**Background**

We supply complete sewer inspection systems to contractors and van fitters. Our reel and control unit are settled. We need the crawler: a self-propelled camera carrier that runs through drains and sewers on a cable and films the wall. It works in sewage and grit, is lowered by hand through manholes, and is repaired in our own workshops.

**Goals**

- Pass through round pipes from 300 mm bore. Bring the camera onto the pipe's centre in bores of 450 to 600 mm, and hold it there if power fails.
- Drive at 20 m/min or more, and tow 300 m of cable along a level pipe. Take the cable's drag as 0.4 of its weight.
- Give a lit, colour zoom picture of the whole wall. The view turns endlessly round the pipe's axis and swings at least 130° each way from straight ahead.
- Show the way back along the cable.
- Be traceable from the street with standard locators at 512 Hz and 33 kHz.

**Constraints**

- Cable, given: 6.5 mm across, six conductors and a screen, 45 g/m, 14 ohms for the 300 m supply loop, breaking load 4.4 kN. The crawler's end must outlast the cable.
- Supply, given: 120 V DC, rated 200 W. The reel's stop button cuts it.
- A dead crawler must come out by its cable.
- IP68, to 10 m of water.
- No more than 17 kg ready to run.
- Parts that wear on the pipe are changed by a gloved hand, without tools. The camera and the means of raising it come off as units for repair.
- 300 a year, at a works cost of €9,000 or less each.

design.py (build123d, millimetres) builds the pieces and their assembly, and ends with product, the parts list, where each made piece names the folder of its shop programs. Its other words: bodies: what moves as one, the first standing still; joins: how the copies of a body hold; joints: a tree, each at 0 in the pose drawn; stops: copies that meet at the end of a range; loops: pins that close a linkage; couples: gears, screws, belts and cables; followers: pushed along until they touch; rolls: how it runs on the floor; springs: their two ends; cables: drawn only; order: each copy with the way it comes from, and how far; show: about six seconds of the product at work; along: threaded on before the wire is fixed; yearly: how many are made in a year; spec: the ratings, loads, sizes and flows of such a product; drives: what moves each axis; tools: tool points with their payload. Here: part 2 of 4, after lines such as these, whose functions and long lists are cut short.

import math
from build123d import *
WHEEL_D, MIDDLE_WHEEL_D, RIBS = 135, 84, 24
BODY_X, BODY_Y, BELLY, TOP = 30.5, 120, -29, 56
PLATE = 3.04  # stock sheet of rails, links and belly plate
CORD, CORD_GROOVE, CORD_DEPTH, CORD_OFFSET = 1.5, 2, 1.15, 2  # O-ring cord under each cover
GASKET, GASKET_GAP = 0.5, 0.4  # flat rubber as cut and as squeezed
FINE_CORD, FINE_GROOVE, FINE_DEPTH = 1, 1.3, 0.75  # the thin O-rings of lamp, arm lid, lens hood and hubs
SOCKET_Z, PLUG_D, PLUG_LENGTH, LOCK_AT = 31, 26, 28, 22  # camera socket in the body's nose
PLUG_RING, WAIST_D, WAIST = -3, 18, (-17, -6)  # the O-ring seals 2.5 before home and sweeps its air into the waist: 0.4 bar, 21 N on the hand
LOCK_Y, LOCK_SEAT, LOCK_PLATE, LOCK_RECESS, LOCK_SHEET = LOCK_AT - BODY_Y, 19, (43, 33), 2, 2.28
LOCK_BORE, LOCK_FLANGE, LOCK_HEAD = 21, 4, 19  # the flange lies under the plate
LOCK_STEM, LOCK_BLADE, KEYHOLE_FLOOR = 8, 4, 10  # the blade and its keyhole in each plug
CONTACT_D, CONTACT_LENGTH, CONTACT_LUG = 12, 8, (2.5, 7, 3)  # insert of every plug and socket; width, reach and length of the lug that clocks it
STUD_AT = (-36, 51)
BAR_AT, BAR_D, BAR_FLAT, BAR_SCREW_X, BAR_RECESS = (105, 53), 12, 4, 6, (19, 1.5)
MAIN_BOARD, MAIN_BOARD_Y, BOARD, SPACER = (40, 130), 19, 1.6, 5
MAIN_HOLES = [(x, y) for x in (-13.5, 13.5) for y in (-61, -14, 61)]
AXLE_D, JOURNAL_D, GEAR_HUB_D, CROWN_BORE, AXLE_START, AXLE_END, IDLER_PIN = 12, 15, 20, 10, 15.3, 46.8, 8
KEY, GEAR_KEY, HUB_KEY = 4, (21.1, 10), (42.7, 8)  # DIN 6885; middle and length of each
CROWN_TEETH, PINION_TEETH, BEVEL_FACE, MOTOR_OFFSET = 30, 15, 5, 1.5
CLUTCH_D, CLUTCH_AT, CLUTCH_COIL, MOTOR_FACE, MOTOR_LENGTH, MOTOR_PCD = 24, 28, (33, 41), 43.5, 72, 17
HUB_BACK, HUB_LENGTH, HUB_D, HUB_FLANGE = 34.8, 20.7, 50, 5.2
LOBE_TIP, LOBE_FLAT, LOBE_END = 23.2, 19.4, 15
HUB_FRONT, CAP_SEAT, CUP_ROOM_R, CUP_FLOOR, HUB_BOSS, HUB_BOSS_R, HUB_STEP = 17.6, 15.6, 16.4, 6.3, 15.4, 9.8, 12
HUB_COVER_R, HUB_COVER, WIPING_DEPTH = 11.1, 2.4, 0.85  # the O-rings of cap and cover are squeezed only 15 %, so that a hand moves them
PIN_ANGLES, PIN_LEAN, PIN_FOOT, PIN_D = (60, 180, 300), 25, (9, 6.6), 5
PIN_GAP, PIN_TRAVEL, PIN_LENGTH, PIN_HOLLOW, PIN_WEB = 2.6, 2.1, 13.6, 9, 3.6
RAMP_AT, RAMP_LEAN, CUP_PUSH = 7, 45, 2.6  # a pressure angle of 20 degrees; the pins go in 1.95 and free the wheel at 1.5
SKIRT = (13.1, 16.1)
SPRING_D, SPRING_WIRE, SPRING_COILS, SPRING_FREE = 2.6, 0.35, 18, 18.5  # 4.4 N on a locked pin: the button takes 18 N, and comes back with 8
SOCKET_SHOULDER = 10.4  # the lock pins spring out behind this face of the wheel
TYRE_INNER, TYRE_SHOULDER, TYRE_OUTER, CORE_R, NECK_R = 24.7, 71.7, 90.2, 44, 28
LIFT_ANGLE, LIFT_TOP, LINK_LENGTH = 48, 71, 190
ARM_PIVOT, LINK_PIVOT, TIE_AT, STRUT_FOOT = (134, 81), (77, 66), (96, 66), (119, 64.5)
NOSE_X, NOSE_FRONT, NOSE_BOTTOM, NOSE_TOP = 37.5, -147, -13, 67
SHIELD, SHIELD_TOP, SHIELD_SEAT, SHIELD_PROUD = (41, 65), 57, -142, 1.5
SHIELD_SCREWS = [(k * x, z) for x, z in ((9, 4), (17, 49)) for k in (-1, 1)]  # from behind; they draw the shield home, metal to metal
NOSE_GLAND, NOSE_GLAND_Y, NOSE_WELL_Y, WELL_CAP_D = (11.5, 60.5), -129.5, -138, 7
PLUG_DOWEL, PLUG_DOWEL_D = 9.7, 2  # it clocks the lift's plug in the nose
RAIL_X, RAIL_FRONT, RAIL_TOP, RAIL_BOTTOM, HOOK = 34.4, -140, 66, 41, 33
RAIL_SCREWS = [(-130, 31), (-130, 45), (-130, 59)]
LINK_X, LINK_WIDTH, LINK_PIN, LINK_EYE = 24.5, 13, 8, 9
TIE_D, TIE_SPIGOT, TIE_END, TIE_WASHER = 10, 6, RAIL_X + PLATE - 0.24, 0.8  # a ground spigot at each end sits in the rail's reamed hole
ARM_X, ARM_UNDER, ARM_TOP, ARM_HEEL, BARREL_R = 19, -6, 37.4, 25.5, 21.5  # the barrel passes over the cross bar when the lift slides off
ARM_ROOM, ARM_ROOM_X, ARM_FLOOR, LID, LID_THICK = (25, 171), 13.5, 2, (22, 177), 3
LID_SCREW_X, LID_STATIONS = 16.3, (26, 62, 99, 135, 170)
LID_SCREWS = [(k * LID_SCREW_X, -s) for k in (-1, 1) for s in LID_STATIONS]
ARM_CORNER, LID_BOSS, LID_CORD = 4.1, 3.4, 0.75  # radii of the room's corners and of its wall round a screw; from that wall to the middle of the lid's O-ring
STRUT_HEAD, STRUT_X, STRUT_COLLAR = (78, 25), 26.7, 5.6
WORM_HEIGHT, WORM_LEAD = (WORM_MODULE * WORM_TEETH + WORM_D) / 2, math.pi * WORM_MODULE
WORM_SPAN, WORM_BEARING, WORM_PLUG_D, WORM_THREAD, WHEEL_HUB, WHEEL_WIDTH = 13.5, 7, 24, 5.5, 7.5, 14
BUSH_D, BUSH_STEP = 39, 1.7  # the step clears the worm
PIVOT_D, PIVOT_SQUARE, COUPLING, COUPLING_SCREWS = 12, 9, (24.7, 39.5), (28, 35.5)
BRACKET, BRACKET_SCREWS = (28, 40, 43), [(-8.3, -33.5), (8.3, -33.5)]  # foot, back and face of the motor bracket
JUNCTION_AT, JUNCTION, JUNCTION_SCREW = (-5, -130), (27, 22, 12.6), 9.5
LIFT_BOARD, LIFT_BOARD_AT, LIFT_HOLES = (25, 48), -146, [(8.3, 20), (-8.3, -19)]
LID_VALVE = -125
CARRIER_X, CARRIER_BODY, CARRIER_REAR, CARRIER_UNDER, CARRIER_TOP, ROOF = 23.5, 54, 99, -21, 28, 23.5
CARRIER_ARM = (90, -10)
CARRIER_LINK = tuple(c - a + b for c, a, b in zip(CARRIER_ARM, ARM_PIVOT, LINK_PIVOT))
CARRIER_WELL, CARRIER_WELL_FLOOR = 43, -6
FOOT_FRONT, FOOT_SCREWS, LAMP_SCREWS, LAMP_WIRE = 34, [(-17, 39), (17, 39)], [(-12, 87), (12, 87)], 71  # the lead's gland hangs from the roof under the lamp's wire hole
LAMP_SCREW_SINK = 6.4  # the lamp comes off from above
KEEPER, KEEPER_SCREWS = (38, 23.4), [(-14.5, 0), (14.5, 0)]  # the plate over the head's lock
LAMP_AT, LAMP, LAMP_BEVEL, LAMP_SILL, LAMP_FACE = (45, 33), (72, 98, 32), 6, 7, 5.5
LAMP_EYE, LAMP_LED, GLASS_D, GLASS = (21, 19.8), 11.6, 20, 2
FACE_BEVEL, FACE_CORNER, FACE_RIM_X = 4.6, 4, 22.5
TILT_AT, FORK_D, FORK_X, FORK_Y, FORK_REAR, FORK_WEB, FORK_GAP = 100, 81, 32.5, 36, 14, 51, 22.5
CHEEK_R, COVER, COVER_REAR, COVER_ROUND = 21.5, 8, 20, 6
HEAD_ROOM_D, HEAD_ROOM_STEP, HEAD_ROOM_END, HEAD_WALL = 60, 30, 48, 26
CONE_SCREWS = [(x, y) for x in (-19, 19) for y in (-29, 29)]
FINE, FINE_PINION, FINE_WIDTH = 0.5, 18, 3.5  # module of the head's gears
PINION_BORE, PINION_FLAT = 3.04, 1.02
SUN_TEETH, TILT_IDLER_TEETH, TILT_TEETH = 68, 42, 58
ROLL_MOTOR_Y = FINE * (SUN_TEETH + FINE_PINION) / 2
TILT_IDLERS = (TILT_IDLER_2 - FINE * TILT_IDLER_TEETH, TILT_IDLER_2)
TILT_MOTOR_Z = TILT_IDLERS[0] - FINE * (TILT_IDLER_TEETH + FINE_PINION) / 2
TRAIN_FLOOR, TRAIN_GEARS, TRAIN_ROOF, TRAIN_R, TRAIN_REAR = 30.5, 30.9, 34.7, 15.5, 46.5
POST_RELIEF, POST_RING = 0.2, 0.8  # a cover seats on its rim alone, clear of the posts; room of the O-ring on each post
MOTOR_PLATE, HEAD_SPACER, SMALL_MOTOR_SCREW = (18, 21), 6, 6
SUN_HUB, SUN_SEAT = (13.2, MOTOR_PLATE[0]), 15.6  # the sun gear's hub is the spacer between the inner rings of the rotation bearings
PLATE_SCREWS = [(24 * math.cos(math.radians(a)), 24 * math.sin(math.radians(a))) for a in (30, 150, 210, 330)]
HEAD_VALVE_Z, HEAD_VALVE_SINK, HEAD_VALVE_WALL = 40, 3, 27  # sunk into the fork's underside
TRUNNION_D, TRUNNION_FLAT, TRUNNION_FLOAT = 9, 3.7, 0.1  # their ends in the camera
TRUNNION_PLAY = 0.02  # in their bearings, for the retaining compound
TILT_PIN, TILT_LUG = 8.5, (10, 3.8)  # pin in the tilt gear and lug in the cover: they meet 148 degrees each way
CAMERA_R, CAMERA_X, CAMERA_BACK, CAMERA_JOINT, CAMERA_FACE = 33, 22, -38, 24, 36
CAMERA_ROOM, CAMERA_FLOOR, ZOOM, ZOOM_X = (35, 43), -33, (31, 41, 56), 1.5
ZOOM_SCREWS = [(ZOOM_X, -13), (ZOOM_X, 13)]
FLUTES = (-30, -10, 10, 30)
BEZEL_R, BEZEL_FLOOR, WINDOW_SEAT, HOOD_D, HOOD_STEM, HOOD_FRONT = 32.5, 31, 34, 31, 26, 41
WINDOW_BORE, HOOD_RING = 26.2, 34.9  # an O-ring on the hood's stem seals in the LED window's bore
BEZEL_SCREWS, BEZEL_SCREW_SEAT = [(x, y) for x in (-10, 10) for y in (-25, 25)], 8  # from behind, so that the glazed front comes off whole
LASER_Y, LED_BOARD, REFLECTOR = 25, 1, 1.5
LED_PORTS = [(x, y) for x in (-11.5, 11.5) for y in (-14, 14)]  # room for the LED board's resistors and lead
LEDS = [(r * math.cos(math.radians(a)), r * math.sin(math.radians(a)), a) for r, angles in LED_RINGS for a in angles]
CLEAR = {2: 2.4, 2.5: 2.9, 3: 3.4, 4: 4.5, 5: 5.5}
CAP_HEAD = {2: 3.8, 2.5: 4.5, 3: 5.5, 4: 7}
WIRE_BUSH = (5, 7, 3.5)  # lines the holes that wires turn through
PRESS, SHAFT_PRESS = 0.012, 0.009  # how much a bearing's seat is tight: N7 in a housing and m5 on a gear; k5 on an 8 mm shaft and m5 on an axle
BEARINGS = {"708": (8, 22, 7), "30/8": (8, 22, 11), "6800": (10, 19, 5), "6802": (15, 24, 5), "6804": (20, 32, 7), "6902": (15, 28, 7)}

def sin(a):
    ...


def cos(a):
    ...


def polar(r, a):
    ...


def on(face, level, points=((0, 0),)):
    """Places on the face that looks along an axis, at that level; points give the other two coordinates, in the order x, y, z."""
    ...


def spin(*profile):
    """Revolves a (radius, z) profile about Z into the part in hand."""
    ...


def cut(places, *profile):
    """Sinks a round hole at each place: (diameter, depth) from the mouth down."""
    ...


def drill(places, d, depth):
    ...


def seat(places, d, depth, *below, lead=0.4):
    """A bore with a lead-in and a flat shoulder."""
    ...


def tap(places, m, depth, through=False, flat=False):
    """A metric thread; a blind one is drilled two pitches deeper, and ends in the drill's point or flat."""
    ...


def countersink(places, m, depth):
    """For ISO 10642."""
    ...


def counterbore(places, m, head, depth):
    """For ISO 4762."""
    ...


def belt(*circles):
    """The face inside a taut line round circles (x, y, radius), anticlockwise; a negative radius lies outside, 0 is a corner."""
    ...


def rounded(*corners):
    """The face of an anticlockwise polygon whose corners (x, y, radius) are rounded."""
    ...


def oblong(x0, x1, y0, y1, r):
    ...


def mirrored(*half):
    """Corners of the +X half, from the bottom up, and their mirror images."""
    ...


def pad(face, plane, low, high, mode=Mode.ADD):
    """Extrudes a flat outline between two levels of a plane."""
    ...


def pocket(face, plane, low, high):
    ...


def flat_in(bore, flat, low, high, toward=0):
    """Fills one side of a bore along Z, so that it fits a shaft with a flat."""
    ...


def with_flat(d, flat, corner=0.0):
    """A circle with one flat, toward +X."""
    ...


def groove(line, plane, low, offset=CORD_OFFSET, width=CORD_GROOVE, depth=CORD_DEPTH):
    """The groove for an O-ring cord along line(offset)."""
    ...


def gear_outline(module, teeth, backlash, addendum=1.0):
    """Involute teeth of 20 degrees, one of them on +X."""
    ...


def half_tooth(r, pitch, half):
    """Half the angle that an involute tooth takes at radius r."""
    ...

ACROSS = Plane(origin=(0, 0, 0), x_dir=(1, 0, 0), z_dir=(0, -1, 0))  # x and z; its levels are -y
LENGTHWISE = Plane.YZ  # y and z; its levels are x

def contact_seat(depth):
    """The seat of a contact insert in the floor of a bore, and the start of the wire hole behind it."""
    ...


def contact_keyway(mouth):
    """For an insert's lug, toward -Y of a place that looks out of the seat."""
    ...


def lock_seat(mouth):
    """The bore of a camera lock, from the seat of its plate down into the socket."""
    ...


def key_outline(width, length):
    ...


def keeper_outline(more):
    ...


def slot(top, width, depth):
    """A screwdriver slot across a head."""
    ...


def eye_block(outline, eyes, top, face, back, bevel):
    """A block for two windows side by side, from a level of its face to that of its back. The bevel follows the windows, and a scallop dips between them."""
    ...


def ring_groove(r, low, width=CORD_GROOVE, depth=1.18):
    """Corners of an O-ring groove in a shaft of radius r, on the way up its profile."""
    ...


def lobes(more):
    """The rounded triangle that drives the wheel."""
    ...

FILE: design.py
def ramp(r, drop=0.0):
    """Height of the pins' ramps, and of the skirt's end that bears on them, at a radius of the hub."""
    r0, z0 = PIN_FOOT[0] + RAMP_AT * cos(PIN_LEAN), PIN_FOOT[1] + RAMP_AT * sin(PIN_LEAN)
    return z0 - (r - r0) * math.tan(math.radians(RAMP_LEAN)) - drop


def make_lock_pin():
    """Z from its bore's floor outward. A notch in each flank takes the cup's skirt. Bronze, which doesn't seize in the stainless hub."""
    r, top = PIN_D / 2 - 0.025, PIN_GAP + PIN_LENGTH
    into_pin = (Pos(PIN_FOOT[0], 0, PIN_FOOT[1]) * Rot(0, 90 - PIN_LEAN, 0)).inverse()
    notch = rounded((11, ramp(11, 0.1), 0), (18.2, ramp(18.2, 0.1), 0), (18.2, 17, 0), (11, 17, 0))
    with BuildPart() as pin:
        spin((1.4, PIN_GAP), (r - 0.3, PIN_GAP), (r, PIN_GAP + 0.3), (r, top - 0.3), (r - 0.3, top), (0, top), (0, PIN_GAP + PIN_HOLLOW), (1.4, PIN_GAP + PIN_HOLLOW))
        for low in (-PIN_D, PIN_WEB / 2):
            pocket(notch, Plane(into_pin * ACROSS.location), low, low + PIN_D - PIN_WEB / 2)
    return pin.part


def make_lock_spring():
    with BuildPart() as spring:
        Cylinder(SPRING_D / 2, PIN_GAP + PIN_HOLLOW, align=(Align.CENTER, Align.CENTER, Align.MIN))
        Hole(SPRING_D / 2 - SPRING_WIRE)
    return spring.part


def make_release_cup():
    inner, outer = SKIRT
    ledge, cover, tip, bore = HUB_STEP + CUP_PUSH, HUB_LENGTH - HUB_COVER, outer - 0.3, HUB_BOSS_R + 0.3
    with BuildPart() as cup:
        spin((inner, ramp(inner)), (tip, ramp(tip)), (outer, ramp(tip)), (outer, CAP_SEAT), (12.9, CAP_SEAT), (12.9, HUB_LENGTH - 0.3), (12.6, HUB_LENGTH),
             (HUB_COVER_R + 0.3, HUB_LENGTH), (HUB_COVER_R, HUB_LENGTH - 0.4), (HUB_COVER_R, cover), (bore, cover), (bore, ledge), (inner, ledge))
        for a in PIN_ANGLES:
            pocket(belt((*polar(13.2, a), PIN_WEB / 2 + 0.1), (*polar(19, a), PIN_WEB / 2 + 0.1)), Plane.XY, 5, CAP_SEAT + 0.2)
    return cup.part


def make_hub_cap():
    r = LOBE_FLAT - 0.2
    with BuildPart() as cap:
        spin((13, CAP_SEAT), (CUP_ROOM_R - 0.3, CAP_SEAT), (CUP_ROOM_R + 0.04, CAP_SEAT + 0.4), (CUP_ROOM_R + 0.04, HUB_FRONT), (r, HUB_FRONT), (r, HUB_FRONT + 0.6), (14.8, HUB_LENGTH), (13, HUB_LENGTH),
             (13, 18.8), (13.78, 18.8), (13.78, 17.5), (13, 17.5))
    return cap.part


def make_hub_cover():
    """A thumb presses it into the cup, where its O-ring holds it with about 12 N; a suction cup on its dish lifts it off the hub's screw."""
    r, low = HUB_COVER_R - 0.05, HUB_LENGTH - HUB_COVER
    with BuildPart() as cover:
        spin((0, low), (r, low), *ring_groove(r, low + (HUB_COVER - FINE_GROOVE) / 2, FINE_GROOVE, WIPING_DEPTH - 0.05), (r, HUB_LENGTH), (10, HUB_LENGTH), (0, HUB_LENGTH - 0.5))
    return cover.part


def wheel_socket():
    """Cuts the seat for the hub into the core in hand: seal bore, lobes, and the recess for the lock pins."""
    seat(on("-Z", 1), HUB_D + 0.2, HUB_FLANGE - 1 + 0.1, (2 * LOBE_FLAT + 0.2, HUB_FLANGE - 1 + 0.1), (2 * LOBE_FLAT + 0.2, HUB_LENGTH + 2), lead=0.6)
    pocket(lobes(0.12), Plane.XY, HUB_FLANGE, SOCKET_SHOULDER)
    drill(on("-Z", SOCKET_SHOULDER), 51, 6)


def make_wheel_core():
    with BuildPart() as core:
        spin((0, 1), (NECK_R, 1), (NECK_R, 17), (36, TYRE_INNER), (CORE_R, TYRE_INNER), (CORE_R, TYRE_OUTER), (0, TYRE_OUTER))
        wheel_socket()
        cut(on("+Z", TYRE_OUTER), (84, 0), (77, 10), (77, TYRE_OUTER - 38), (2 * LOBE_FLAT + 0.2, TYRE_OUTER - HUB_LENGTH - 1))  # the ball of the thumb goes in here, to reach the button
        drill(on("-X", -NECK_R - 1, [(0, 13.4)]), 3, 6)  # drain
    return core.part


def make_middle_core():
    with BuildPart() as core:
        spin((0, 1), (NECK_R, 1), (NECK_R, HUB_LENGTH), (0, HUB_LENGTH))
        wheel_socket()
        cut(on("+Z", HUB_LENGTH), (45, 0), (2 * LOBE_FLAT + 0.2, 2))
    return core.part


def tread(crest, root, z):
    """The outline of the ribs at one height."""
    step, edges = 360 / RIBS, []
    for k in range(RIBS):
        a = k * step
        foot = [(*polar(root, a + t * step), z) for t in (-0.43, 0.43, 0.57)]
        edges += [Edge.make_three_point_arc(foot[0], (*polar(crest, a), z), foot[1]), Edge.make_line(foot[1], foot[2])]
    return Wire(edges)


def tyre(bore, *rows):
    """Ribbed rubber through rows (crest radius, root radius, z)."""
    with BuildPart() as rubber:
        add(Solid.make_loft([tread(*row) for row in rows], ruled=True))
        Hole(bore)
    return rubber.part


def make_tyre():
    r = WHEEL_D / 2
    return tyre(CORE_R, (r - 2, r - 6, TYRE_INNER), (r, r - 5, TYRE_INNER + 3), (r, r - 5, TYRE_SHOULDER), (CORE_R + 5, CORE_R + 2, TYRE_OUTER - 0.5))


def make_middle_tyre():
    r = MIDDLE_WHEEL_D / 2
    return tyre(NECK_R, (r, r - 4, 4), (r, r - 4, 8), (NECK_R + 4.5, NECK_R + 1.5, HUB_LENGTH - 0.5))


# ---------------------------------------------------------------- lift
def shield_line(more):
    half, low = SHIELD[0] / 2, SHIELD_TOP - SHIELD[1]
    return belt((0, low + half, half + more), (half - 7, SHIELD_TOP - 7, 7 + more), (7 - half, SHIELD_TOP - 7, 7 + more))


def nose_room(more):
    return oblong(-8 - more, 15.5 + more, 20 - more, 44 + more, 4.1 + more)


def make_nose():
    """Front of the lift's frame; it plugs into the body's camera socket. Drawn where it sits."""
    with BuildPart() as nose:
        pad(rounded(*mirrored((27, NOSE_BOTTOM, 5), (NOSE_X, 2, 25), (NOSE_X, NOSE_TOP - 3, 0), (NOSE_X - 3, NOSE_TOP, 0))), ACROSS, BODY_Y, -NOSE_FRONT)
        chamfer(faces().sort_by(Axis.Y)[0].edges(), 1)
        pocket(shield_line(0.15), ACROSS, -SHIELD_SEAT, -NOSE_FRONT)
        pocket(nose_room(0), ACROSS, BODY_Y + 10, -SHIELD_SEAT)
        seat(on("+Y", -BODY_Y, [(0, SOCKET_Z)]), 15, 10)
        seat(on("+Y", -BODY_Y, [(0, SOCKET_Z - PLUG_DOWEL)]), PLUG_DOWEL_D - 0.02, 3, lead=0.3)
        counterbore(on("+Y", -BODY_Y, SHIELD_SCREWS), 2.5, 5.4, -BODY_Y - SHIELD_SEAT)
        # Rebates for the rails
        for k, face in ((1, "+X"), (-1, "-X")):
            pocket(oblong(RAIL_FRONT - 0.3, -BODY_Y + 5, 22, NOSE_TOP + 5, 2.5), LENGTHWISE, *sorted((k * RAIL_X, k * NOSE_X)))
            tap(on(face, k * RAIL_X, RAIL_SCREWS), 3, 7.8)
        # Way of the lift's lead, up a well and out by a gland, whose hexagon lies in a recess clear of the body
        x, z = NOSE_GLAND
        pocket(oblong(x - 8.5, x + 8.5, z - 8.5, NOSE_TOP + 10, 6.5), ACROSS, BODY_Y, -NOSE_GLAND_Y)
        seat(on("+Z", NOSE_TOP, [(x, NOSE_WELL_Y)]), WELL_CAP_D, 1.8, (5, 1.8), (5, 27), lead=0.2)
        cut(on("+Y", NOSE_GLAND_Y, [NOSE_GLAND]), (8, 0), (8, 6.5), (7, 6.5), (7, NOSE_GLAND_Y - NOSE_WELL_Y))
        pocket(oblong(-13, 1, -BODY_Y - 14, -BODY_Y + 6, 5), Plane.XY, NOSE_TOP - 3, NOSE_TOP)  # finger notch by the lock
    return nose.part


def make_shield():
    with BuildPart() as lid:
        pad(shield_line(0), ACROSS, -SHIELD_SEAT, SHIELD_PROUD - NOSE_FRONT)
        chamfer(faces().sort_by(Axis.Y)[0].edges(), 1.2)
        pocket(shield_line(-3.5), ACROSS, SHIELD_PROUD - NOSE_FRONT - 0.5, SHIELD_PROUD - NOSE_FRONT)
        groove(nose_room, ACROSS, -SHIELD_SEAT)
        tap(on("+Y", SHIELD_SEAT, SHIELD_SCREWS), 2.5, 4.1, flat=True)  # flat floors leave the front face its wall
    return lid.part


def make_well_cap():
    r = WELL_CAP_D / 2 + 0.025
    with BuildPart() as cap:
        spin((0, -1.8), (r - 0.2, -1.8), (r, -1.5), (r, 0), (0, 0))
    return cap.part


def plug_end():
    """Profile of the plug that both the lift and the head have, from its tip up to Z = 0."""
    r, (low, high) = PLUG_D / 2 - 0.02, WAIST
    return (0, -PLUG_LENGTH), (r - 0.8, -PLUG_LENGTH), (r, 0.8 - PLUG_LENGTH), *ring_groove(r, low, high - low, r - WAIST_D / 2), *ring_groove(r, PLUG_RING - CORD_GROOVE / 2), (r, 0)


def plug_keys():
    """Cuts the keyhole for the lock, whose slot takes the blade 10 before the plug is home and leads the air on to the waist, and the keyway of the insert."""
    pocket(oblong(-LOCK_BLADE / 2, LOCK_BLADE / 2, -PLUG_LENGTH - 1, WAIST[0] + 1, 0), ACROSS, -PLUG_D / 2, -KEYHOLE_FLOOR)
    drill(on("+Y", PLUG_D / 2, [(0, -LOCK_AT)]), LOCK_STEM, PLUG_D / 2 - KEYHOLE_FLOOR)
    contact_keyway(Pos(0, 0, -PLUG_LENGTH) * Rot(0, 180, 0))


def make_lift_plug():
    with BuildPart() as plug:
        spin(*plug_end(), (7.53, 0), (7.53, 9.3), (7.1, 9.8), (0, 9.8))
        cut(on("-Z", -PLUG_LENGTH), *contact_seat(0), (8, PLUG_LENGTH + 10))
        plug_keys()
        drill(on("+Z", 0, [(0, -PLUG_DOWEL)]), PLUG_DOWEL_D + 0.05, 3.5)
    return plug.part


def make_rail():
    """Flat, with the body's y and z as X and Y. Its hook slides over the stud."""
    (py, pz), (sy, sz) = ARM_PIVOT, STUD_AT
    mouth = sy + HOOK
    with BuildPart() as rail:
        with BuildSketch():
            add(rounded((RAIL_FRONT, 22.3, 3), (-BODY_Y, 22.3, 8), (-66, RAIL_BOTTOM, 20), (mouth - 3.8, RAIL_BOTTOM, 1.5), (mouth - 3.8, sz - 3.8, 1.5), (sy - 3.8, sz - 3.8, 3.7), (sy - 3.8, sz + 3.8, 3.7),
                        (mouth + 3.8, sz + 3.8, 3.7), (mouth + 3.8, RAIL_BOTTOM, 1.5), (114, RAIL_BOTTOM, 8), (py + 9.5, pz - 8, 8), (py + 9.5, pz + 12.7, 9.5), (56, RAIL_TOP, 40), (RAIL_FRONT, RAIL_TOP, 2)))
            with Locations(ARM_PIVOT):
                RectangleRounded(PIVOT_SQUARE - 0.03, PIVOT_SQUARE - 0.03, 0.5, mode=Mode.SUBTRACT)  # broached, and tight on the shaft
        extrude(amount=PLATE)
        drill(on("+Z", PLATE, [LINK_PIVOT, TIE_AT]), TIE_SPIGOT, PLATE)
        drill(on("+Z", PLATE, [STRUT_FOOT]), CLEAR[4], PLATE)
        drill(on("+Z", PLATE, [BAR_AT]), CLEAR[5], PLATE)
        drill(on("+Z", PLATE, RAIL_SCREWS), CLEAR[3], PLATE)
    return rail.part


def make_link():
    with BuildPart() as link:
        with BuildSketch():
            with Locations((LINK_LENGTH / 2, 0)):
                SlotCenterToCenter(LINK_LENGTH, LINK_WIDTH)
        extrude(amount=PLATE)
        drill(on("+Z", PLATE, [(0, 0), (LINK_LENGTH, 0)]), LINK_EYE, PLATE)
    return link.part


def make_tie_rod():
    """Hardened, like the link screws: a hand on the lowered head puts 950 N into each link. The spigot takes that, at 62 MPa on the rail, and the shoulder the screw's 2.8 kN, at 130."""
    step, journal, spigot = LINK_X - 1.1, LINK_PIN / 2 - 0.03, TIE_SPIGOT / 2 - 0.01
    half = [(spigot - 0.2, TIE_END), (spigot, TIE_END - 0.2), (spigot, RAIL_X), (journal, RAIL_X), (journal, step), (TIE_D / 2, step)]
    with BuildPart() as rod:
        spin((0, -TIE_END), *((r, -z) for r, z in half), *half[::-1], (0, TIE_END))
        tap(on("+Z", TIE_END) + on("-Z", -TIE_END), 4, 10.2)
    return rod.part


def sleeve(bore, outside, length):
    with BuildPart() as tube:
        spin((bore / 2, 0), (outside / 2, 0), (outside / 2, length - 0.3), (outside / 2 - 0.3, length), (bore / 2, length))
    return tube.part


def make_link_spacer():
    return sleeve(LINK_PIN + 0.1, LINK_PIN + 3, RAIL_X - LINK_X - PLATE - 0.1)


def make_pivot_spacer():
    return sleeve(PIVOT_D + 0.1, 15, RAIL_X - ARM_X - 0.1)


def make_link_screw():
    journal, head = LINK_PIN / 2 - 0.03, LINK_PIN / 2 + 2
    with BuildPart() as screw:
        spin((0, -5.5), (1.6, -5.5), (2, -5.1), (2, -1.1), (1.5, -1.1), (1.5, 0), (journal, 0), (journal, 4.2), (head, 4.2), (head, 5.9), (head - 0.5, 6.4), (0, 6.4))
        slot(6.4, 1.3, 1.2)
    return screw.part


def make_strut_pin():
    eye = STRUT_COLLAR + 4.2
    with BuildPart() as pin:
        spin((0, -7), (1.6, -7), (2, -6.6), (2, -1.1), (1.5, -1.1), (1.5, 0), (4, 0), (4, STRUT_COLLAR), (2, STRUT_COLLAR), (2, eye), (1.6, eye), (1.6, eye + 0.7), (2, eye + 0.7), (2, eye + 1.5), (1.7, eye + 1.8), (0, eye + 1.8))
        for k in (-1, 1):
            pocket(oblong(-5, 5, *sorted((k * 3.5, k * 5)), 0), Plane.XY, 1, STRUT_COLLAR)
    return pin.part


def arm_room(more):
    """The motor room, waisted at the lid's screws so that the O-ring runs inside them."""
    x, r = ARM_ROOM_X - ARM_CORNER, ARM_CORNER + more
    blend = math.sqrt((ARM_CORNER + LID_BOSS) ** 2 - (LID_SCREW_X - x) ** 2)
    waists = [circle for s in LID_STATIONS[-2:0:-1] for circle in ((x, -s - blend, r), (LID_SCREW_X, -s, more - LID_BOSS), (x, blend - s, r))]
    return belt(*mirrored((x, ARM_CORNER - ARM_ROOM[1], r), *waists, (x, -ARM_ROOM[0] - ARM_CORNER, r)))


def make_arm():
    """The box arm, lying level: its lower pivot is the X axis, and it reaches along -Y."""
    crown, shoulder = ARM_TOP + LID_THICK, ARM_X - WHEEL_HUB - 0.1 - BUSH_STEP
    blend = -math.sqrt((BARREL_R + 6) ** 2 - (6 - ARM_UNDER) ** 2)
    with BuildPart() as arm:
        pad(belt((-LINK_LENGTH, ARM_UNDER + 8.5 - 2.5, 8.5), (-LINK_LENGTH + 12, ARM_UNDER - 20, -20), (blend, ARM_UNDER - 6, -6), (0, 0, BARREL_R), (ARM_HEEL - 8, 11, 8), (ARM_HEEL - 4, crown - 4, 4),
                 (-LID[1] - 1, crown - 1.5, 1.5), (-LID[1] - 8.5, crown - 8, -6)), LENGTHWISE, -ARM_X, ARM_X)
        # Motor room under its lid
        pocket(oblong(-ARM_X, ARM_X, -LID[1] - 0.1, -LID[0] + 0.1, 0), Plane.XY, ARM_TOP, crown)
        pocket(arm_room(0), Plane.XY, ARM_FLOOR, ARM_TOP)
        tap(on("+Z", ARM_TOP, LID_SCREWS), 2, 5.7)
        tap(on("+Z", ARM_FLOOR, BRACKET_SCREWS + [(x, y + LIFT_BOARD_AT) for x, y in LIFT_HOLES]), 2.5, 4.8)
        # Worm wheel between its bushes, and the worm's bore
        for k, face in ((1, "+X"), (-1, "-X")):
            seat(on(face, k * ARM_X), BUSH_D, shoulder, (BUSH_D - 1, shoulder), (BUSH_D - 1, ARM_X))
            tap(on(face, k * ARM_X, [(-STRUT_HEAD[0], STRUT_HEAD[1])]), 4, ARM_X - ARM_ROOM_X, through=True)
            cut(on(face, k * ARM_X, [(-LINK_LENGTH, 0)]), (10.8, 0), (10, 0.4), (10, ARM_X))
        threaded, deep = WORM_THREAD, ARM_HEEL + WORM_SPAN + WORM_BEARING
        cut(on("+Y", ARM_HEEL, [(0, WORM_HEIGHT)]), (WORM_PLUG_D, 0), (WORM_PLUG_D, threaded), (WORM_PLUG_D - 1, threaded), (WORM_PLUG_D - 1, threaded + 1.2), (22 - PRESS, threaded + 1.2),
            (22 - PRESS, deep), (17, deep), (17, ARM_HEEL + ARM_ROOM[0]))
        # Junction block
        x, y = JUNCTION_AT
        drill(on("-Z", ARM_UNDER, [JUNCTION_AT]), 8, ARM_FLOOR - ARM_UNDER)
        tap(on("-Z", ARM_UNDER, [(x + k * JUNCTION_SCREW, y) for k in (-1, 1)]), 2.5, 4.8)
    return arm.part


def lid_outline():
    return oblong(-ARM_X, ARM_X, -LID[1], -LID[0], 1)


def make_arm_lid():
    """It bears on the arm metal to metal, over an O-ring."""
    with BuildPart() as lid:
        pad(lid_outline(), Plane.XY, 0, LID_THICK)
        groove(arm_room, Plane.XY, 0, LID_CORD, FINE_GROOVE, FINE_DEPTH)
        countersink(on("+Z", LID_THICK, LID_SCREWS), 2, LID_THICK)
        pad(Face(Wire.make_circle(5)).moved(Pos(0, LID_VALVE)), Plane.XY, -2, 0)
        tap(on("+Z", LID_THICK, [(0, LID_VALVE)]), 5, LID_THICK + 2, through=True)
    return lid.part


def make_pivot_shaft():
    """Its squares sit in the rails, so that the worm wheel on it stands still."""
    r, end = PIVOT_D / 2, RAIL_X + PLATE - 0.2
    with BuildPart() as shaft:
        spin((0, -end), (r - 0.5, -end), (r, 0.5 - end), *ring_groove(r, -16), *ring_groove(r, 14), (r, end - 0.5), (r - 0.5, end), (0, end))
        for low in (-end, RAIL_X):
            with PolarLocations(0, 4):
                pocket(oblong(PIVOT_SQUARE / 2, r + 1, -r, r, 0), Plane.XY, low, low + end - RAIL_X)
        pocket(key_outline(KEY, 2 * WHEEL_HUB + KEY), LENGTHWISE, r - 2.5, r + 1)
        tap(on("+Z", end) + on("-Z", -end), 5, 10)
    return shaft.part


def make_pivot_bush():
    r, outside, length = PIVOT_D / 2 + 0.07, BUSH_D / 2 + 0.04, ARM_X - WHEEL_HUB - 0.1
    with BuildPart() as bush:
        spin((r, 0.4), (r + 0.4, 0), (outside - 1.7, 0), (outside - 1.7, BUSH_STEP), (outside - 0.2, BUSH_STEP), (outside, BUSH_STEP + 0.6), *ring_groove(outside, 6), (outside, length), (r, length))
    return bush.part


def make_worm_plug():
    """M24 x 1; it sets the play of the worm's two angular contact bearings."""
    r = WORM_PLUG_D / 2
    with BuildPart() as plug:
        spin((8.5, -5), (r - 0.6, -5), (r, -4.4), (r, -0.6), (r - 0.6, 0), (0, 0), (0, -4.4), (8.5, -4.4))
        slot(0, 1.7, 1.5)
    return plug.part


def make_worm_coupling():
    """Its bore has the flat of both shafts."""
    low, high = COUPLING
    with BuildPart() as coupling:
        spin((3.02, low), (6, low), (6, high), (3.02, high))
        flat_in(6.04, 2.52, low, high, 90)
        tap(on("+Y", 6, [(0, z) for z in COUPLING_SCREWS]), 3, 6, through=True)
    return coupling.part


LIFT_MOTOR_SCREWS = [polar(MOTOR_PCD / 2, a) for a in (30, 150, 270)]


def lift_motor_screws():
    return [(x, WORM_HEIGHT + z) for x, z in LIFT_MOTOR_SCREWS]


def make_lift_bracket():
    """In the arm's frame."""
    toe, back, face = BRACKET
    half = ARM_ROOM_X - 0.1
    with BuildPart() as bracket:
        pad(oblong(-half, half, -face, -toe - 1, 0), Plane.XY, ARM_FLOOR, ARM_FLOOR + 4)
        pad(oblong(-half, half, -face, -back, 0), Plane.XY, ARM_FLOOR, ARM_TOP - 0.4)
        seat(on("-Y", -face, [(0, WORM_HEIGHT)]), 10.02, face - back, lead=0.3)
        countersink(on("+Y", -back, lift_motor_screws()), 2, face - back)
        drill(on("+Z", ARM_FLOOR + 4, BRACKET_SCREWS), CLEAR[2.5], 4)
    return bracket.part


def make_junction():
    """Under the arm: the lead from the nose comes in, and the one to the carrier leaves. Z = 0 is its top."""
    width, length, height = JUNCTION
    with BuildPart() as block:
        pad(oblong(-width / 2, width / 2, -length / 2, length / 2, 4), Plane.XY, -height, 0)
        tap(on("+Y", length / 2, [(0, -height / 2 - 0.3)]), 8, length, through=True)
        cut(on("+Z", 0), (12, 0), (12, CORD_DEPTH), (WIRE_BUSH[1], CORD_DEPTH), (WIRE_BUSH[1], height / 2))
        counterbore(on("-Z", -height, [(k * JUNCTION_SCREW, 0) for k in (-1, 1)]), 2.5, height - 8, height)
    return block.part


def carrier_well():
    return oblong(-10, 10, CARRIER_WELL - 6, CARRIER_WELL + 6, 5.7)


def make_carrier():
    (ay, az), (ly, lz) = CARRIER_ARM, CARRIER_LINK
    ear = ARM_X + 0.2
    with BuildPart() as carrier:
        pad(belt((3, CARRIER_UNDER + 3, 3), (ly - 8.5, CARRIER_UNDER - 2, -2), (ly, lz, LINK_WIDTH / 2), (ly + 11, CARRIER_UNDER - 5, -5), (CARRIER_BODY + 6, CARRIER_UNDER + 20, 20), (ay, az, CARRIER_REAR - ay),
                 (CARRIER_REAR, CARRIER_TOP, 0), (4, CARRIER_TOP - 4, 4)), LENGTHWISE, -CARRIER_X, CARRIER_X)
        pocket(oblong(-18, 18, 0, CARRIER_BODY + 10, 0), Plane.XY, -40, CARRIER_UNDER)
        pocket(oblong(-ear, ear, CARRIER_BODY, CARRIER_REAR + 10, 5.7), Plane.XY, -40, ROOF)
        # Camera socket, its lock, and the well where the wires meet
        seat(on("-Y", 0), PLUG_D, PLUG_LENGTH + 0.2, *contact_seat(PLUG_LENGTH + 0.2), (8, CARRIER_WELL), lead=0.8)
        contact_keyway(ACROSS.offset(-PLUG_LENGTH - 0.2).location)
        pocket(keeper_outline(0.2).moved(Pos(0, LOCK_AT)), Plane.XY, LOCK_SEAT + LOCK_FLANGE, CARRIER_TOP)
        lock_seat(Pos(0, LOCK_AT, LOCK_SEAT + LOCK_FLANGE))
        tap(on("+Z", LOCK_SEAT + LOCK_FLANGE, [(x, y + LOCK_AT) for x, y in KEEPER_SCREWS]), 2.5, 4.8)
        pocket(carrier_well(), Plane.XY, CARRIER_WELL_FLOOR, CARRIER_TOP)
        tap(on("+Z", CARRIER_TOP, [(0, LAMP_WIRE)]), 8, CARRIER_TOP - ROOF, through=True)
        tap(on("+Z", CARRIER_TOP, FOOT_SCREWS), 3, 6)
        tap(on("+Z", CARRIER_TOP, LAMP_SCREWS), 4, CARRIER_TOP - ROOF, through=True)
        # Pivots
        cut(on("+X", CARRIER_X, [CARRIER_ARM]), (8.8, 0), (7.97, 0.415), (7.97, 2 * CARRIER_X))
        for k, face in ((1, "+X"), (-1, "-X")):
            tap(on(face, k * CARRIER_X, [CARRIER_LINK]), 4, 6.6)
    return carrier.part

def foot_outline():
    return oblong(-CARRIER_X, CARRIER_X, FOOT_FRONT, CARRIER_REAR, 3)


def foot_channel():
    return belt((0, CARRIER_WELL, 4.1), (0, LAMP_WIRE, 4.1))


def foot_line(more):
    return belt(*((k * 4.3, CARRIER_WELL, 5 + more) for k in (-1, 1)), (0, LAMP_WIRE, 4.1 + more))  # round the carrier's well and the channel


def make_lamp_foot():
    """Lid of the carrier's well and seat of the lamp, in the carrier's frame. It bears on the carrier metal to metal, over an O-ring."""
    low, high = CARRIER_TOP, LAMP_AT[1]
    with BuildPart() as foot:
        pad(foot_outline(), Plane.XY, low, high)
        pocket(foot_channel(), Plane.XY, low, low + 3)
        groove(foot_line, Plane.XY, low)
        drill(on("+Z", high, [(0, LAMP_WIRE)]), WIRE_BUSH[1], high - low)
        countersink(on("+Z", high, FOOT_SCREWS), 3, high - low)
        drill(on("+Z", high, LAMP_SCREWS), CLEAR[4], high - low)
    return foot.part


def lamp_section(*foot):
    """Up from the corners of its lower edge."""
    half, high = LAMP[0] / 2, LAMP[2]
    return rounded(*mirrored(*foot, (half, high - LAMP_BEVEL, 3), (half - LAMP_BEVEL, high, 3)))


def lamp_room(more):
    y = LAMP_WIRE - LAMP_AT[0]
    return oblong(-18 - more, 18 + more, y - 5 - more, y + 5 + more, 4.1 + more)


LAMP_EYES = [(k * LAMP_EYE[0], LAMP_EYE[1]) for k in (-1, 1)]


def make_lamp_housing():
    """Solid behind the LEDs, as their heat sink. The face bears on it metal to metal, over an O-ring round each LED. Its origin is the middle of its lower front edge."""
    with BuildPart() as housing:
        pad(lamp_section((LAMP[0] / 2, 0, 2)), ACROSS, -LAMP[1], 0)
        chamfer(faces().sort_by(Axis.Y)[-1].edges(), 2)
        pocket(oblong(-40, 40, 0, LAMP_FACE, 0), Plane.XY, LAMP_SILL, LAMP[2])
        cut(on("-Y", LAMP_FACE, LAMP_EYES), (22.6, 0), (22.6, FINE_DEPTH), (20.2, FINE_DEPTH), (20.2, LAMP_LED))
        drill(on("-Y", LAMP_FACE, [(k * 14.5, LAMP_EYE[1]) for k in (-1, 1)]), 4, 19.4)
        tap(on("-Y", LAMP_FACE, [(0, LAMP_EYE[1])]), 4, 8.2)
        pocket(lamp_room(0), Plane.XY, 0, 24)
        groove(lamp_room, Plane.XY, 0)
        counterbore(on("+Z", LAMP[2], [(x, y - LAMP_AT[0]) for x, y in LAMP_SCREWS]), 4, LAMP_SCREW_SINK, LAMP[2])
    return housing.part


def make_lamp_face():
    half, low = LAMP[0] / 2, LAMP_SILL + 0.1
    with BuildPart() as face:
        eye_block(lamp_section((half - FACE_CORNER, low, 3), (half, low + FACE_CORNER, 3)), [(k * FACE_RIM_X, LAMP_EYE[1]) for k in (-1, 1)], LAMP[2], 0, LAMP_FACE, FACE_BEVEL)
        seat(on("-Y", 0, LAMP_EYES), GLASS_D + 0.2, GLASS + 0.8, (18, GLASS + 0.8), (18, LAMP_FACE), lead=0.6)
        countersink(on("-Y", 0, [(0, LAMP_EYE[1])]), 4, LAMP_FACE)
    return face.part


# ---------------------------------------------------------------- head
def make_shank():
    """The part of the head that stands still in the carrier. Its steps end short of the bearings' faces, so that only the nut's stack bears."""
    r, (low, high) = SUN_SEAT / 2, SUN_HUB
    with BuildPart() as shank:
        spin(*plug_end(), (15, 0), (15, 2), (11, 2), *ring_groove(11, 3.3), (11, 6.2), (10, 6.2), (10, low - 0.5), (9.7, low - 0.2), (r, low - 0.2), (r, high - 0.6), (7.5, high - 0.3),
             (7.5, 25.7), (6.8, 26.4), (0, 26.4))
        cut(on("-Z", -PLUG_LENGTH), (CONTACT_D + 0.05, 0), (CONTACT_D + 0.05, 34), (8, 34), (8, PLUG_LENGTH + 27))
        plug_keys()
    return shank.part


def make_shank_nut():
    """M15 x 1. It clamps both inner rings and the sun gear between them. A push on the camera enters by the motor plate's shoulder and a pull by the rear cone's; the play is the bearings' own."""
    with BuildPart() as nut:
        spin((7.5, 23), (8.9, 23), (9.5, 23.6), (9.5, 26.2), (7.5, 26.2))
        slot(26.2, 1.7, 0.8)
    return nut.part


def make_sun_gear():
    """Fast on the shank; the fork's pinion walks round it. Its hub touches only the inner ring of each bearing."""
    low, high = SUN_HUB
    with BuildPart() as gear:
        pad(gear_outline(FINE, SUN_TEETH, 0.05), Plane.XY, 13.5, 13.5 + FINE_WIDTH)
        spin((0, low), (11.5, low), (11.5, 13.5), (8.9, 13.5), (8.9, high), (0, high))
        seat(on("-Z", low), SUN_SEAT - 0.06, high - low, lead=0.3)
    return gear.part


def fork_section():
    with BuildSketch(mode=Mode.PRIVATE) as section:
        Circle(FORK_D / 2)
        Rectangle(2 * FORK_X, 2 * FORK_Y, mode=Mode.INTERSECT)
    return section.sketch.face()


def make_rear_cone():
    r, spigot = HEAD_ROOM_D / 2 - 0.02, MOTOR_PLATE[0]
    with BuildPart() as cone:
        pad(fork_section(), Plane.XY, 10, FORK_REAR)
        spin((0, 2.3), (21, 2.3), (30, 10), (r, FORK_REAR), *ring_groove(r, FORK_REAR + 0.9), (r, spigot - 0.4), (r - 0.4, spigot), (0, spigot))
        cut(on("+Z", spigot), (37, 0), (37, 4.8), (32.6, 4.8), (32 - PRESS, 5.1), (32 - PRESS, 11.8), (26, 11.8), (26, 12.1), (22.1, 12.1), (22.1, spigot))
        cut(on("-Z", 2.3), (23, 0), (22.1, 1))  # lead-in for the shank's O-ring
        pocket(belt((0, 15, 5.5), (0, ROLL_MOTOR_Y, 5.5)), Plane.XY, 12, spigot)
        countersink(on("-Z", 10, CONE_SCREWS), 3, FORK_REAR - 10)
        tap(on("+Z", spigot, PLATE_SCREWS), 2.5, 6.1)
    return cone.part


def make_motor_plate():
    low, high = MOTOR_PLATE
    r = HEAD_ROOM_D / 2 - 0.02
    with BuildPart() as plate:
        spin((0, low), (r, low), (r, high - 0.4), (r - 0.4, high), (13.3, high), (13.3, 24), (0, 24))
        seat(on("-Z", low), 24 - PRESS, 5, (20.5, 5), (20.5, 6))
        drill(on("+Z", high, PLATE_SCREWS), CLEAR[2.5], high - low)
        drill(on("+Z", high, [(0, ROLL_MOTOR_Y)]), 6.02, high - low)
        countersink(on("-Z", low, [(k * SMALL_MOTOR_SCREW, ROLL_MOTOR_Y) for k in (-1, 1)]), 2, high - low)
    return plate.part


def train_line(more):
    """The room under a cheek's cover, seen along the tilt axis."""
    return belt((0, TRAIN_REAR, TRAIN_R + more), (0, TILT_AT, TRAIN_R + more))


def make_fork():
    half = HEAD_ROOM_D / 2
    with BuildPart() as fork:
        pad(fork_section(), Plane.XY, FORK_REAR, TILT_AT + CHEEK_R)
        pad(belt((-FORK_Y - 1, 0, 0), (FORK_Y + 1, 0, 0), (FORK_Y + 1, FORK_WEB - 6, 0), (24.5 + 8, 66, -8), (0, TILT_AT, CHEEK_R), (-24.5 - 8, 66, -8), (-FORK_Y - 1, FORK_WEB - 6, 0)), LENGTHWISE, -40, 40, Mode.INTERSECT)
        pocket(oblong(-FORK_GAP, FORK_GAP, FORK_WEB, 140, 0), ACROSS, -40, 40)
        # Room for both motors and the board
        seat(on("-Z", FORK_REAR), HEAD_ROOM_D, HEAD_ROOM_STEP - FORK_REAR, lead=0.6)
        x, y = HEAD_WALL - 6, math.sqrt((half - 6) ** 2 - (HEAD_WALL - 6) ** 2)
        pocket(belt((x, y, 6), (0, 0, half), (-x, y, 6), (-x, -y + 0.5, 6), *((k * 10, 6 - HEAD_VALVE_WALL, 6) for k in (-1, 1)), (x, -y + 0.5, 6)), Plane.XY, HEAD_ROOM_STEP, HEAD_ROOM_END)
        tap(on("-Z", FORK_REAR, CONE_SCREWS), 3, 6.8)
        cut(on("-Y", -FORK_Y, [(0, HEAD_VALVE_Z)]), (9, 0), (9, HEAD_VALVE_SINK), (5, HEAD_VALVE_SINK), (5, FORK_Y - HEAD_VALVE_WALL))
        # Each cheek: gear room, two posts, bearing seat
        for k, face in ((1, "+X"), (-1, "-X")):
            pocket(train_line(0), LENGTHWISE, *sorted((k * TRAIN_FLOOR, k * FORK_X)))
            groove(train_line, LENGTHWISE, min(k * FORK_X, k * (FORK_X - CORD_DEPTH)))
            with Locations(*on(face, k * TRAIN_FLOOR, [(0, z) for z in TILT_IDLERS])):
                spin((0, 0), (2.97, 0), (2.97, TRAIN_ROOF - TRAIN_FLOOR), (0, TRAIN_ROOF - TRAIN_FLOOR))
            tap(on(face, k * TRAIN_ROOF, [(0, z) for z in TILT_IDLERS]), 2.5, 6)
            seat(on(face, k * TRAIN_FLOOR, [(0, TILT_AT)]), 19 - PRESS, 5, (14, 5), (14, 5.3), (11, 5.3), (10.2, 5.7), (10.2, TRAIN_FLOOR - FORK_GAP))
        drill(on("+X", TRAIN_FLOOR, [(0, TILT_MOTOR_Z)]), 6.02, TRAIN_FLOOR - HEAD_WALL)
        countersink(on("+X", TRAIN_FLOOR, [(k * SMALL_MOTOR_SCREW, TILT_MOTOR_Z) for k in (-1, 1)]), 2, TRAIN_FLOOR - HEAD_WALL)
        drill(on("-X", -TRAIN_FLOOR, [(0, TILT_MOTOR_Z + 1)]), 11, TRAIN_FLOOR - HEAD_WALL)
    return fork.part


def make_cheek_cover():
    """X across the cheek, Y forward as in the head, Z outward from its seat."""
    roof = TRAIN_ROOF + POST_RELIEF - FORK_X
    with BuildPart() as cover:
        pad(belt((-12.5, COVER_REAR + 11, 11), (12.5, COVER_REAR + 11, 11), (0, TILT_AT, CHEEK_R)), Plane.XY, 0, COVER)
        fillet(faces().sort_by(Axis.Z)[-1].edges(), COVER_ROUND)
        pocket(oblong(-12, 12, 47, 82, 4.1), Plane.XY, COVER - 1, COVER)
        pocket(train_line(0), Plane.XY, 0, roof)
        # Room for the camera's wires to wind up, or for the stop pin; the lug is its stop
        pocket(belt((0, 0, 11), (5.9, 8.8, 2), (0, TILT_LUG[0], -TILT_LUG[1]), (-5.9, 8.8, 2)).moved(Pos(0, TILT_AT)), Plane.XY, 0, 5)
        drill(on("-Z", roof, [(0, y) for y in TILT_IDLERS]), 5.3, POST_RING - POST_RELIEF)  # O-ring round each screw
        countersink(on("+Z", COVER - 1, [(0, y) for y in TILT_IDLERS]), 2.5, COVER - 1)
    return cover.part


def trunnion_stem():
    """Profile of a trunnion, from the camera's wall outward. It slides through its bearing, wet with retaining compound, and is pressed into the camera up to the shoulder that sets the gap."""
    inner, end, r, flange = CAMERA_ROOM[0] / 2, TRUNNION_D / 2, (BEARINGS["6800"][0] - TRUNNION_PLAY) / 2, TRAIN_FLOOR + TRUNNION_FLOAT
    return (end - 0.4, inner), (end, inner + 0.5), (end, CAMERA_X), (r, CAMERA_X), *ring_groove(r, FORK_GAP + 0.3), (r, flange), (6.3, flange)


def make_tilt_gear():
    with BuildPart() as gear:
        spin((0, CAMERA_ROOM[0] / 2), *trunnion_stem(), (6.3, TRAIN_GEARS), (0, TRAIN_GEARS))
        pad(gear_outline(FINE, TILT_TEETH, 0.05), Plane.XY, TRAIN_GEARS, TRAIN_GEARS + FINE_WIDTH)
        seat(on("+Z", TRAIN_GEARS + FINE_WIDTH, [(0, -TILT_PIN)]), 2.98, FINE_WIDTH, lead=0.3)
        pocket(oblong(TRUNNION_FLAT, 5, -5, 5, 0), Plane.XY, 0, CAMERA_X)  # it clocks the stop pin, and drives the camera
        tap(on("+Z", TRAIN_GEARS + FINE_WIDTH), 4, 6)  # for a puller
    return gear.part


def make_hollow_trunnion():
    """A puller grips under its rim."""
    rim = TRAIN_FLOOR + 0.9
    with BuildPart() as trunnion:
        spin((2.5, CAMERA_ROOM[0] / 2), *trunnion_stem(), (6.3, rim), (7.8, rim), (7.8, rim + 1), (4, rim + 1), (2.5, rim - 0.5))
    return trunnion.part


def make_tilt_idler():
    with BuildPart() as gear:
        pad(gear_outline(FINE, TILT_IDLER_TEETH, 0.05), Plane.XY, 0, FINE_WIDTH)
        seat(on("+Z", FINE_WIDTH), 6, FINE_WIDTH, lead=0.3)
    return gear.part


def make_head_pinion():
    """Its bore has the flat of the motor's 3 mm shaft."""
    with BuildPart() as gear:
        pad(gear_outline(FINE, FINE_PINION, 0.05), Plane.XY, 0, FINE_WIDTH)
        seat(on("+Z", FINE_WIDTH), 2, FINE_WIDTH, lead=0.8)
        with BuildSketch():
            Circle(PINION_BORE / 2)
            with Locations((PINION_FLAT, 0)):
                Rectangle(2, 4, align=(Align.MIN, Align.CENTER), mode=Mode.SUBTRACT)
        extrude(amount=FINE_WIDTH, mode=Mode.SUBTRACT)
    return gear.part


def flatted(r, half):
    """A circle with two flats: the camera's section."""
    with BuildSketch(mode=Mode.PRIVATE) as section:
        Circle(r)
        Rectangle(2 * half, 2 * r + 2, mode=Mode.INTERSECT)
        fillet(vertices(), 3)
    return section.sketch.face()


def camera_room():
    return oblong(-CAMERA_ROOM[0] / 2, CAMERA_ROOM[0] / 2, -CAMERA_ROOM[1] / 2, CAMERA_ROOM[1] / 2, 6.5)


def make_camera_housing():
    r = CAMERA_R
    with BuildPart() as housing:
        spin((0, CAMERA_BACK), (r - 6, CAMERA_BACK), (r, CAMERA_BACK + 7), (r, CAMERA_JOINT - 0.5), (r - 0.5, CAMERA_JOINT), (0, CAMERA_JOINT))
        Box(2 * CAMERA_X, 80, 100, mode=Mode.INTERSECT)
        for a in FLUTES:
            with Locations(*(Pos(*polar(r + 1.1, side + a), 0) for side in (90, 270))):
                Cylinder(2, 50, align=(Align.CENTER, Align.CENTER, Align.MAX), mode=Mode.SUBTRACT)
                Sphere(2, mode=Mode.SUBTRACT)
        pocket(camera_room(), Plane.XY, CAMERA_FLOOR, CAMERA_JOINT)
        pocket(with_flat(TRUNNION_D - 0.03, TRUNNION_FLAT), LENGTHWISE, 0, CAMERA_X)
        drill(on("-X", -CAMERA_X), TRUNNION_D - 0.03, CAMERA_X - CAMERA_ROOM[0] / 2)
        counterbore(on("-Z", CAMERA_BACK, BEZEL_SCREWS), 2, BEZEL_SCREW_SEAT - CAMERA_BACK, CAMERA_JOINT - CAMERA_BACK)
        countersink(on("-Z", CAMERA_BACK, ZOOM_SCREWS), 2, CAMERA_FLOOR - CAMERA_BACK)
    return housing.part


def bezel_back():
    return rounded(*mirrored((6, -LASER_Y - 3.5, 3.3), (6, -19, 3), (17, -19, 5), (17, 19, 5), (6, 19, 3), (6, LASER_Y + 3.5, 3.3)))


def make_bezel():
    back = CAMERA_JOINT + GASKET_GAP
    with BuildPart() as bezel:
        pad(flatted(BEZEL_R, CAMERA_X), Plane.XY, back, CAMERA_FACE)
        chamfer(faces().sort_by(Axis.Z)[-1].edges(), 0.8)
        pocket(flatted(BEZEL_R - 2.4, CAMERA_X - 1.7), Plane.XY, WINDOW_SEAT, CAMERA_FACE)
        pocket(flatted(BEZEL_R - 3.4, CAMERA_X - 2.4), Plane.XY, BEZEL_FLOOR, WINDOW_SEAT)
        pocket(bezel_back(), Plane.XY, back, 28)
        seat(on("+Z", BEZEL_FLOOR), HOOD_STEM + 0.05, BEZEL_FLOOR - back, lead=0.3)
        drill(on("+Z", BEZEL_FLOOR, [(0, k * LASER_Y) for k in (-1, 1)]), 4.1, BEZEL_FLOOR - back)
        drill(on("+Z", BEZEL_FLOOR, LED_PORTS), 7, BEZEL_FLOOR - back)
        tap(on("-Z", back, BEZEL_SCREWS), 2, 4.3)
    return bezel.part


def gasket(outline, *holes):
    """A flat seal; holes are faces, or (x, y, diameter)."""
    with BuildPart() as sheet:
        with BuildSketch():
            add(outline)
            for hole in holes:
                add(hole if isinstance(hole, Face) else Face(Wire.make_circle(hole[2] / 2)).moved(Pos(*hole[:2])), mode=Mode.SUBTRACT)
        extrude(amount=GASKET)
    return sheet.part


def make_bezel_gasket():
    return gasket(flatted(BEZEL_R, CAMERA_X), bezel_back(), *((x, y, CLEAR[2]) for x, y in BEZEL_SCREWS))


def led_disc(thick, centre):
    """Outline that the LED board, its pad and its reflector share."""
    with BuildPart() as disc:
        pad(flatted(BEZEL_R - 3.6, CAMERA_X - 2.6), Plane.XY, 0, thick)
        drill(on("+Z", thick), centre, thick)
        drill(on("+Z", thick, [(0, k * LASER_Y) for k in (-1, 1)]), 4.4, thick)
    return disc.part


def make_led_board():
    return led_disc(LED_BOARD, HOOD_STEM + 0.4)


def make_led_pad():
    """It insulates the LED board from the bezel, and passes its heat on"""
    with BuildPart() as sheet:
        add(led_disc(GASKET, HOOD_STEM + 0.2))
        drill(on("+Z", GASKET, LED_PORTS), 6.4, GASKET)
    return sheet.part


def make_reflector():
    with BuildPart() as reflector:
        add(led_disc(REFLECTOR, HOOD_STEM + 0.2))
        drill(on("+Z", REFLECTOR, [led[:2] for led in LEDS]), 2.6, REFLECTOR)
    return reflector.part


def make_lens_hood():
    r, stem = HOOD_D / 2, HOOD_STEM / 2
    with BuildPart() as hood:
        spin((11.5, 28.2), (stem - 0.3, 28.2), (stem, 28.5), *ring_groove(stem, HOOD_RING - FINE_GROOVE / 2, FINE_GROOVE, FINE_DEPTH + stem - WINDOW_BORE / 2), (stem, CAMERA_FACE),
             (r, CAMERA_FACE), (r, HOOD_FRONT - 0.6), (r - 0.6, HOOD_FRONT), (13.6, HOOD_FRONT), (13.6, HOOD_FRONT - 3), (11.5, HOOD_FRONT - 3))
    return hood.part


# ---------------------------------------------------------------- boards
def board(size, holes):
    with BuildPart() as laminate:
        with BuildSketch():
            RectangleRounded(*size, 3)
        extrude(amount=BOARD)
        drill(on("+Z", BOARD, holes), 2.7, BOARD)
    return laminate.part


def make_main_board():
    return board(MAIN_BOARD, MAIN_HOLES)


def make_lift_board():
    return board(LIFT_BOARD, LIFT_HOLES)


def make_head_board():
    with BuildPart() as laminate:
        with BuildSketch():
            Circle(HEAD_ROOM_D / 2 - 1.5)
            add(belt((0, ROLL_MOTOR_Y, 9), (0, 40, 9)), mode=Mode.SUBTRACT)
        extrude(amount=BOARD)
        drill(on("+Z", BOARD, PLATE_SCREWS), 2.7, BOARD)
        drill(on("+Z", BOARD), 5.1, BOARD)
    return laminate.part


# ---------------------------------------------------------------- bought parts
def screw(m, length, *head):
    """Shank down from Z = 0 under a head profile, with its hexagon socket."""
    top = max(z for _, z in head)
    with BuildPart() as part:
        spin((0, -length), (0.38 * m, -length), (m / 2, 0.12 * m - length), *head, (0, top))
        with BuildSketch(Plane.XY.offset(top)):
            RegularPolygon((0.5 if head[-1][0] < m / 2 + 0.01 and top == 0 else 0.62) * m / 2, 6, major_radius=False)
        extrude(amount=-0.42 * m, mode=Mode.SUBTRACT)
    return part.part


def cap_screw(m, length):
    r = CAP_HEAD[m] / 2
    return screw(m, length, (m / 2, 0), (r, 0), (r, 0.9 * m), (r - 0.08 * m, m))


def sunk_screw(m, length):
    return screw(m, length, (m / 2, -0.62 * m), (1.12 * m, 0))


def button_screw(m, length):
    return screw(m, length, (m / 2, 0), (0.95 * m, 0), (0.95 * m, 0.08 * m), (0.85 * m, 0.24 * m), (0.65 * m, 0.43 * m), (0.42 * m, 0.55 * m))


def set_screw(m, length):
    return screw(m, length, (m / 2, 0))


def ring(bore, outside, length, edge=0.0):
    r0, r1 = bore / 2, outside / 2
    with BuildPart() as part:
        if edge:
            spin((r0 + edge * bool(bore), 0), (r1 - edge, 0), (r1, edge), (r1, length - edge), (r1 - edge, length), *([(r0 + edge, length), (r0, length - edge), (r0, edge)] if bore else [(0, length)]))
        else:
            spin((r0, 0), (r1, 0), (r1, length), (r0, length))
    return part.part


def race(name, outer):
    bore, outside, width = BEARINGS[name]
    split = bore + 0.32 * (outside - bore)
    return ring(split + 0.4, outside, width, 0.3) if outer else ring(bore, split, width, 0.3)


def o_ring(bore, cord=CORD):
    with BuildPart() as part:
        Torus((bore + cord) / 2, cord / 2)
    return part.part


def cord_ring(line, offset=CORD_OFFSET, cord=CORD):
    """An O-ring as it lies in a shaped groove; its middle is at Z = 0."""
    path = line(offset).outer_wire()
    with BuildPart() as part:
        add(Solid.sweep(Face(Wire.make_circle(cord / 2, Plane(path @ 0, z_dir=path % 0))), path))
    return part.part


def lip_seal():
    """One lip faces the water and one the gas, with grease between them."""
    r = JOURNAL_D / 2 - 0.1
    half = [(r + 0.6, 1.5), (r, 0.9), (r, 0.5), (r + 0.8, 0.3), (r + 1.3, 1.1), (9.5, 1.1), (9.5, 0), (10.5, 0)]
    with BuildPart() as part:
        spin(*half, *((radius, 3 - z) for radius, z in half[:0:-1]))
    return part.part


def e_clip(groove_d, outside, thick):
    """DIN 6799, open toward +Y."""
    with BuildPart() as part:
        with BuildSketch():
            Circle(outside / 2)
            Circle(groove_d / 2, mode=Mode.SUBTRACT)
            Polygon((0.4 * groove_d, 0), (0.46 * groove_d, outside), (-0.46 * groove_d, outside), (-0.4 * groove_d, 0), align=None, mode=Mode.SUBTRACT)
        extrude(amount=thick)
    return part.part


def hex_nut():
    with BuildPart() as part:
        with BuildSketch():
            RegularPolygon(3.5, 6, major_radius=False)
            Circle(2, mode=Mode.SUBTRACT)
        extrude(amount=3.2)
    return part.part


def key(length, round_ends=0):
    """DIN 6885 B, AB or A, lying along Z with its underside at X = 0."""
    end = lambda k, rounded_: [(0, k * (length - KEY) / 2, KEY / 2)] if rounded_ else [(side * k * KEY / 2, k * length / 2, 0) for side in (1, -1)]
    with BuildPart() as part:
        pad(belt(*end(-1, round_ends > 0), *end(1, round_ends > 1)), LENGTHWISE, 0, KEY)
    return part.part


def flanged_bush(bore, outside, length, flange):
    with BuildPart() as part:
        spin((bore / 2 + 0.02, 0), (flange / 2, 0), (flange / 2, 1), (outside / 2, 1), (outside / 2, length), (bore / 2 + 0.02, length))
    return part.part


def bevel_gear(teeth, mate, *hub):
    """Straight bevel gear of module 1, with its apex at the origin and a tooth on +X."""
    cone = math.degrees(math.atan2(teeth, mate))
    r, z = teeth / 2, mate / 2
    toe, virtual = 1 - BEVEL_FACE / math.hypot(r, z), r / cos(cone)
    heel = lambda up, side=0: Vector(r + up * cos(cone), side, z - up * sin(cone))
    flank = [polar(virtual + up, half_tooth(virtual + up, virtual, math.pi / 4 - 0.09)) for up in (-1.5, -0.5, 0.25, 1)]
    outline = [heel(a - virtual, k * b) for k in (1, -1) for a, b in flank[::k]]
    tooth = Solid.make_loft([Wire.make_polygon([p * scale for p in outline]) for scale in (1, toe)], ruled=True)
    root, foot = heel(-1.25), heel(-1.25) * toe
    with BuildPart() as gear:
        spin((0, foot.Z), (foot.X, foot.Z), (root.X, root.Z), *hub, (0, hub[-1][1]))
        with PolarLocations(0, teeth):
            add(tooth)
    return gear.part


def crown_wheel():
    end = AXLE_START - MOTOR_OFFSET
    with BuildPart() as gear:
        add(bevel_gear(CROWN_TEETH, PINION_TEETH, (13.4, 10.6), (6.4, 10.6), (6.4, end)))
        Hole(CROWN_BORE / 2 + 0.01)
        flat_in(CROWN_BORE + 0.02, 4.02, 6.5, end - 0.3)
    return gear.part
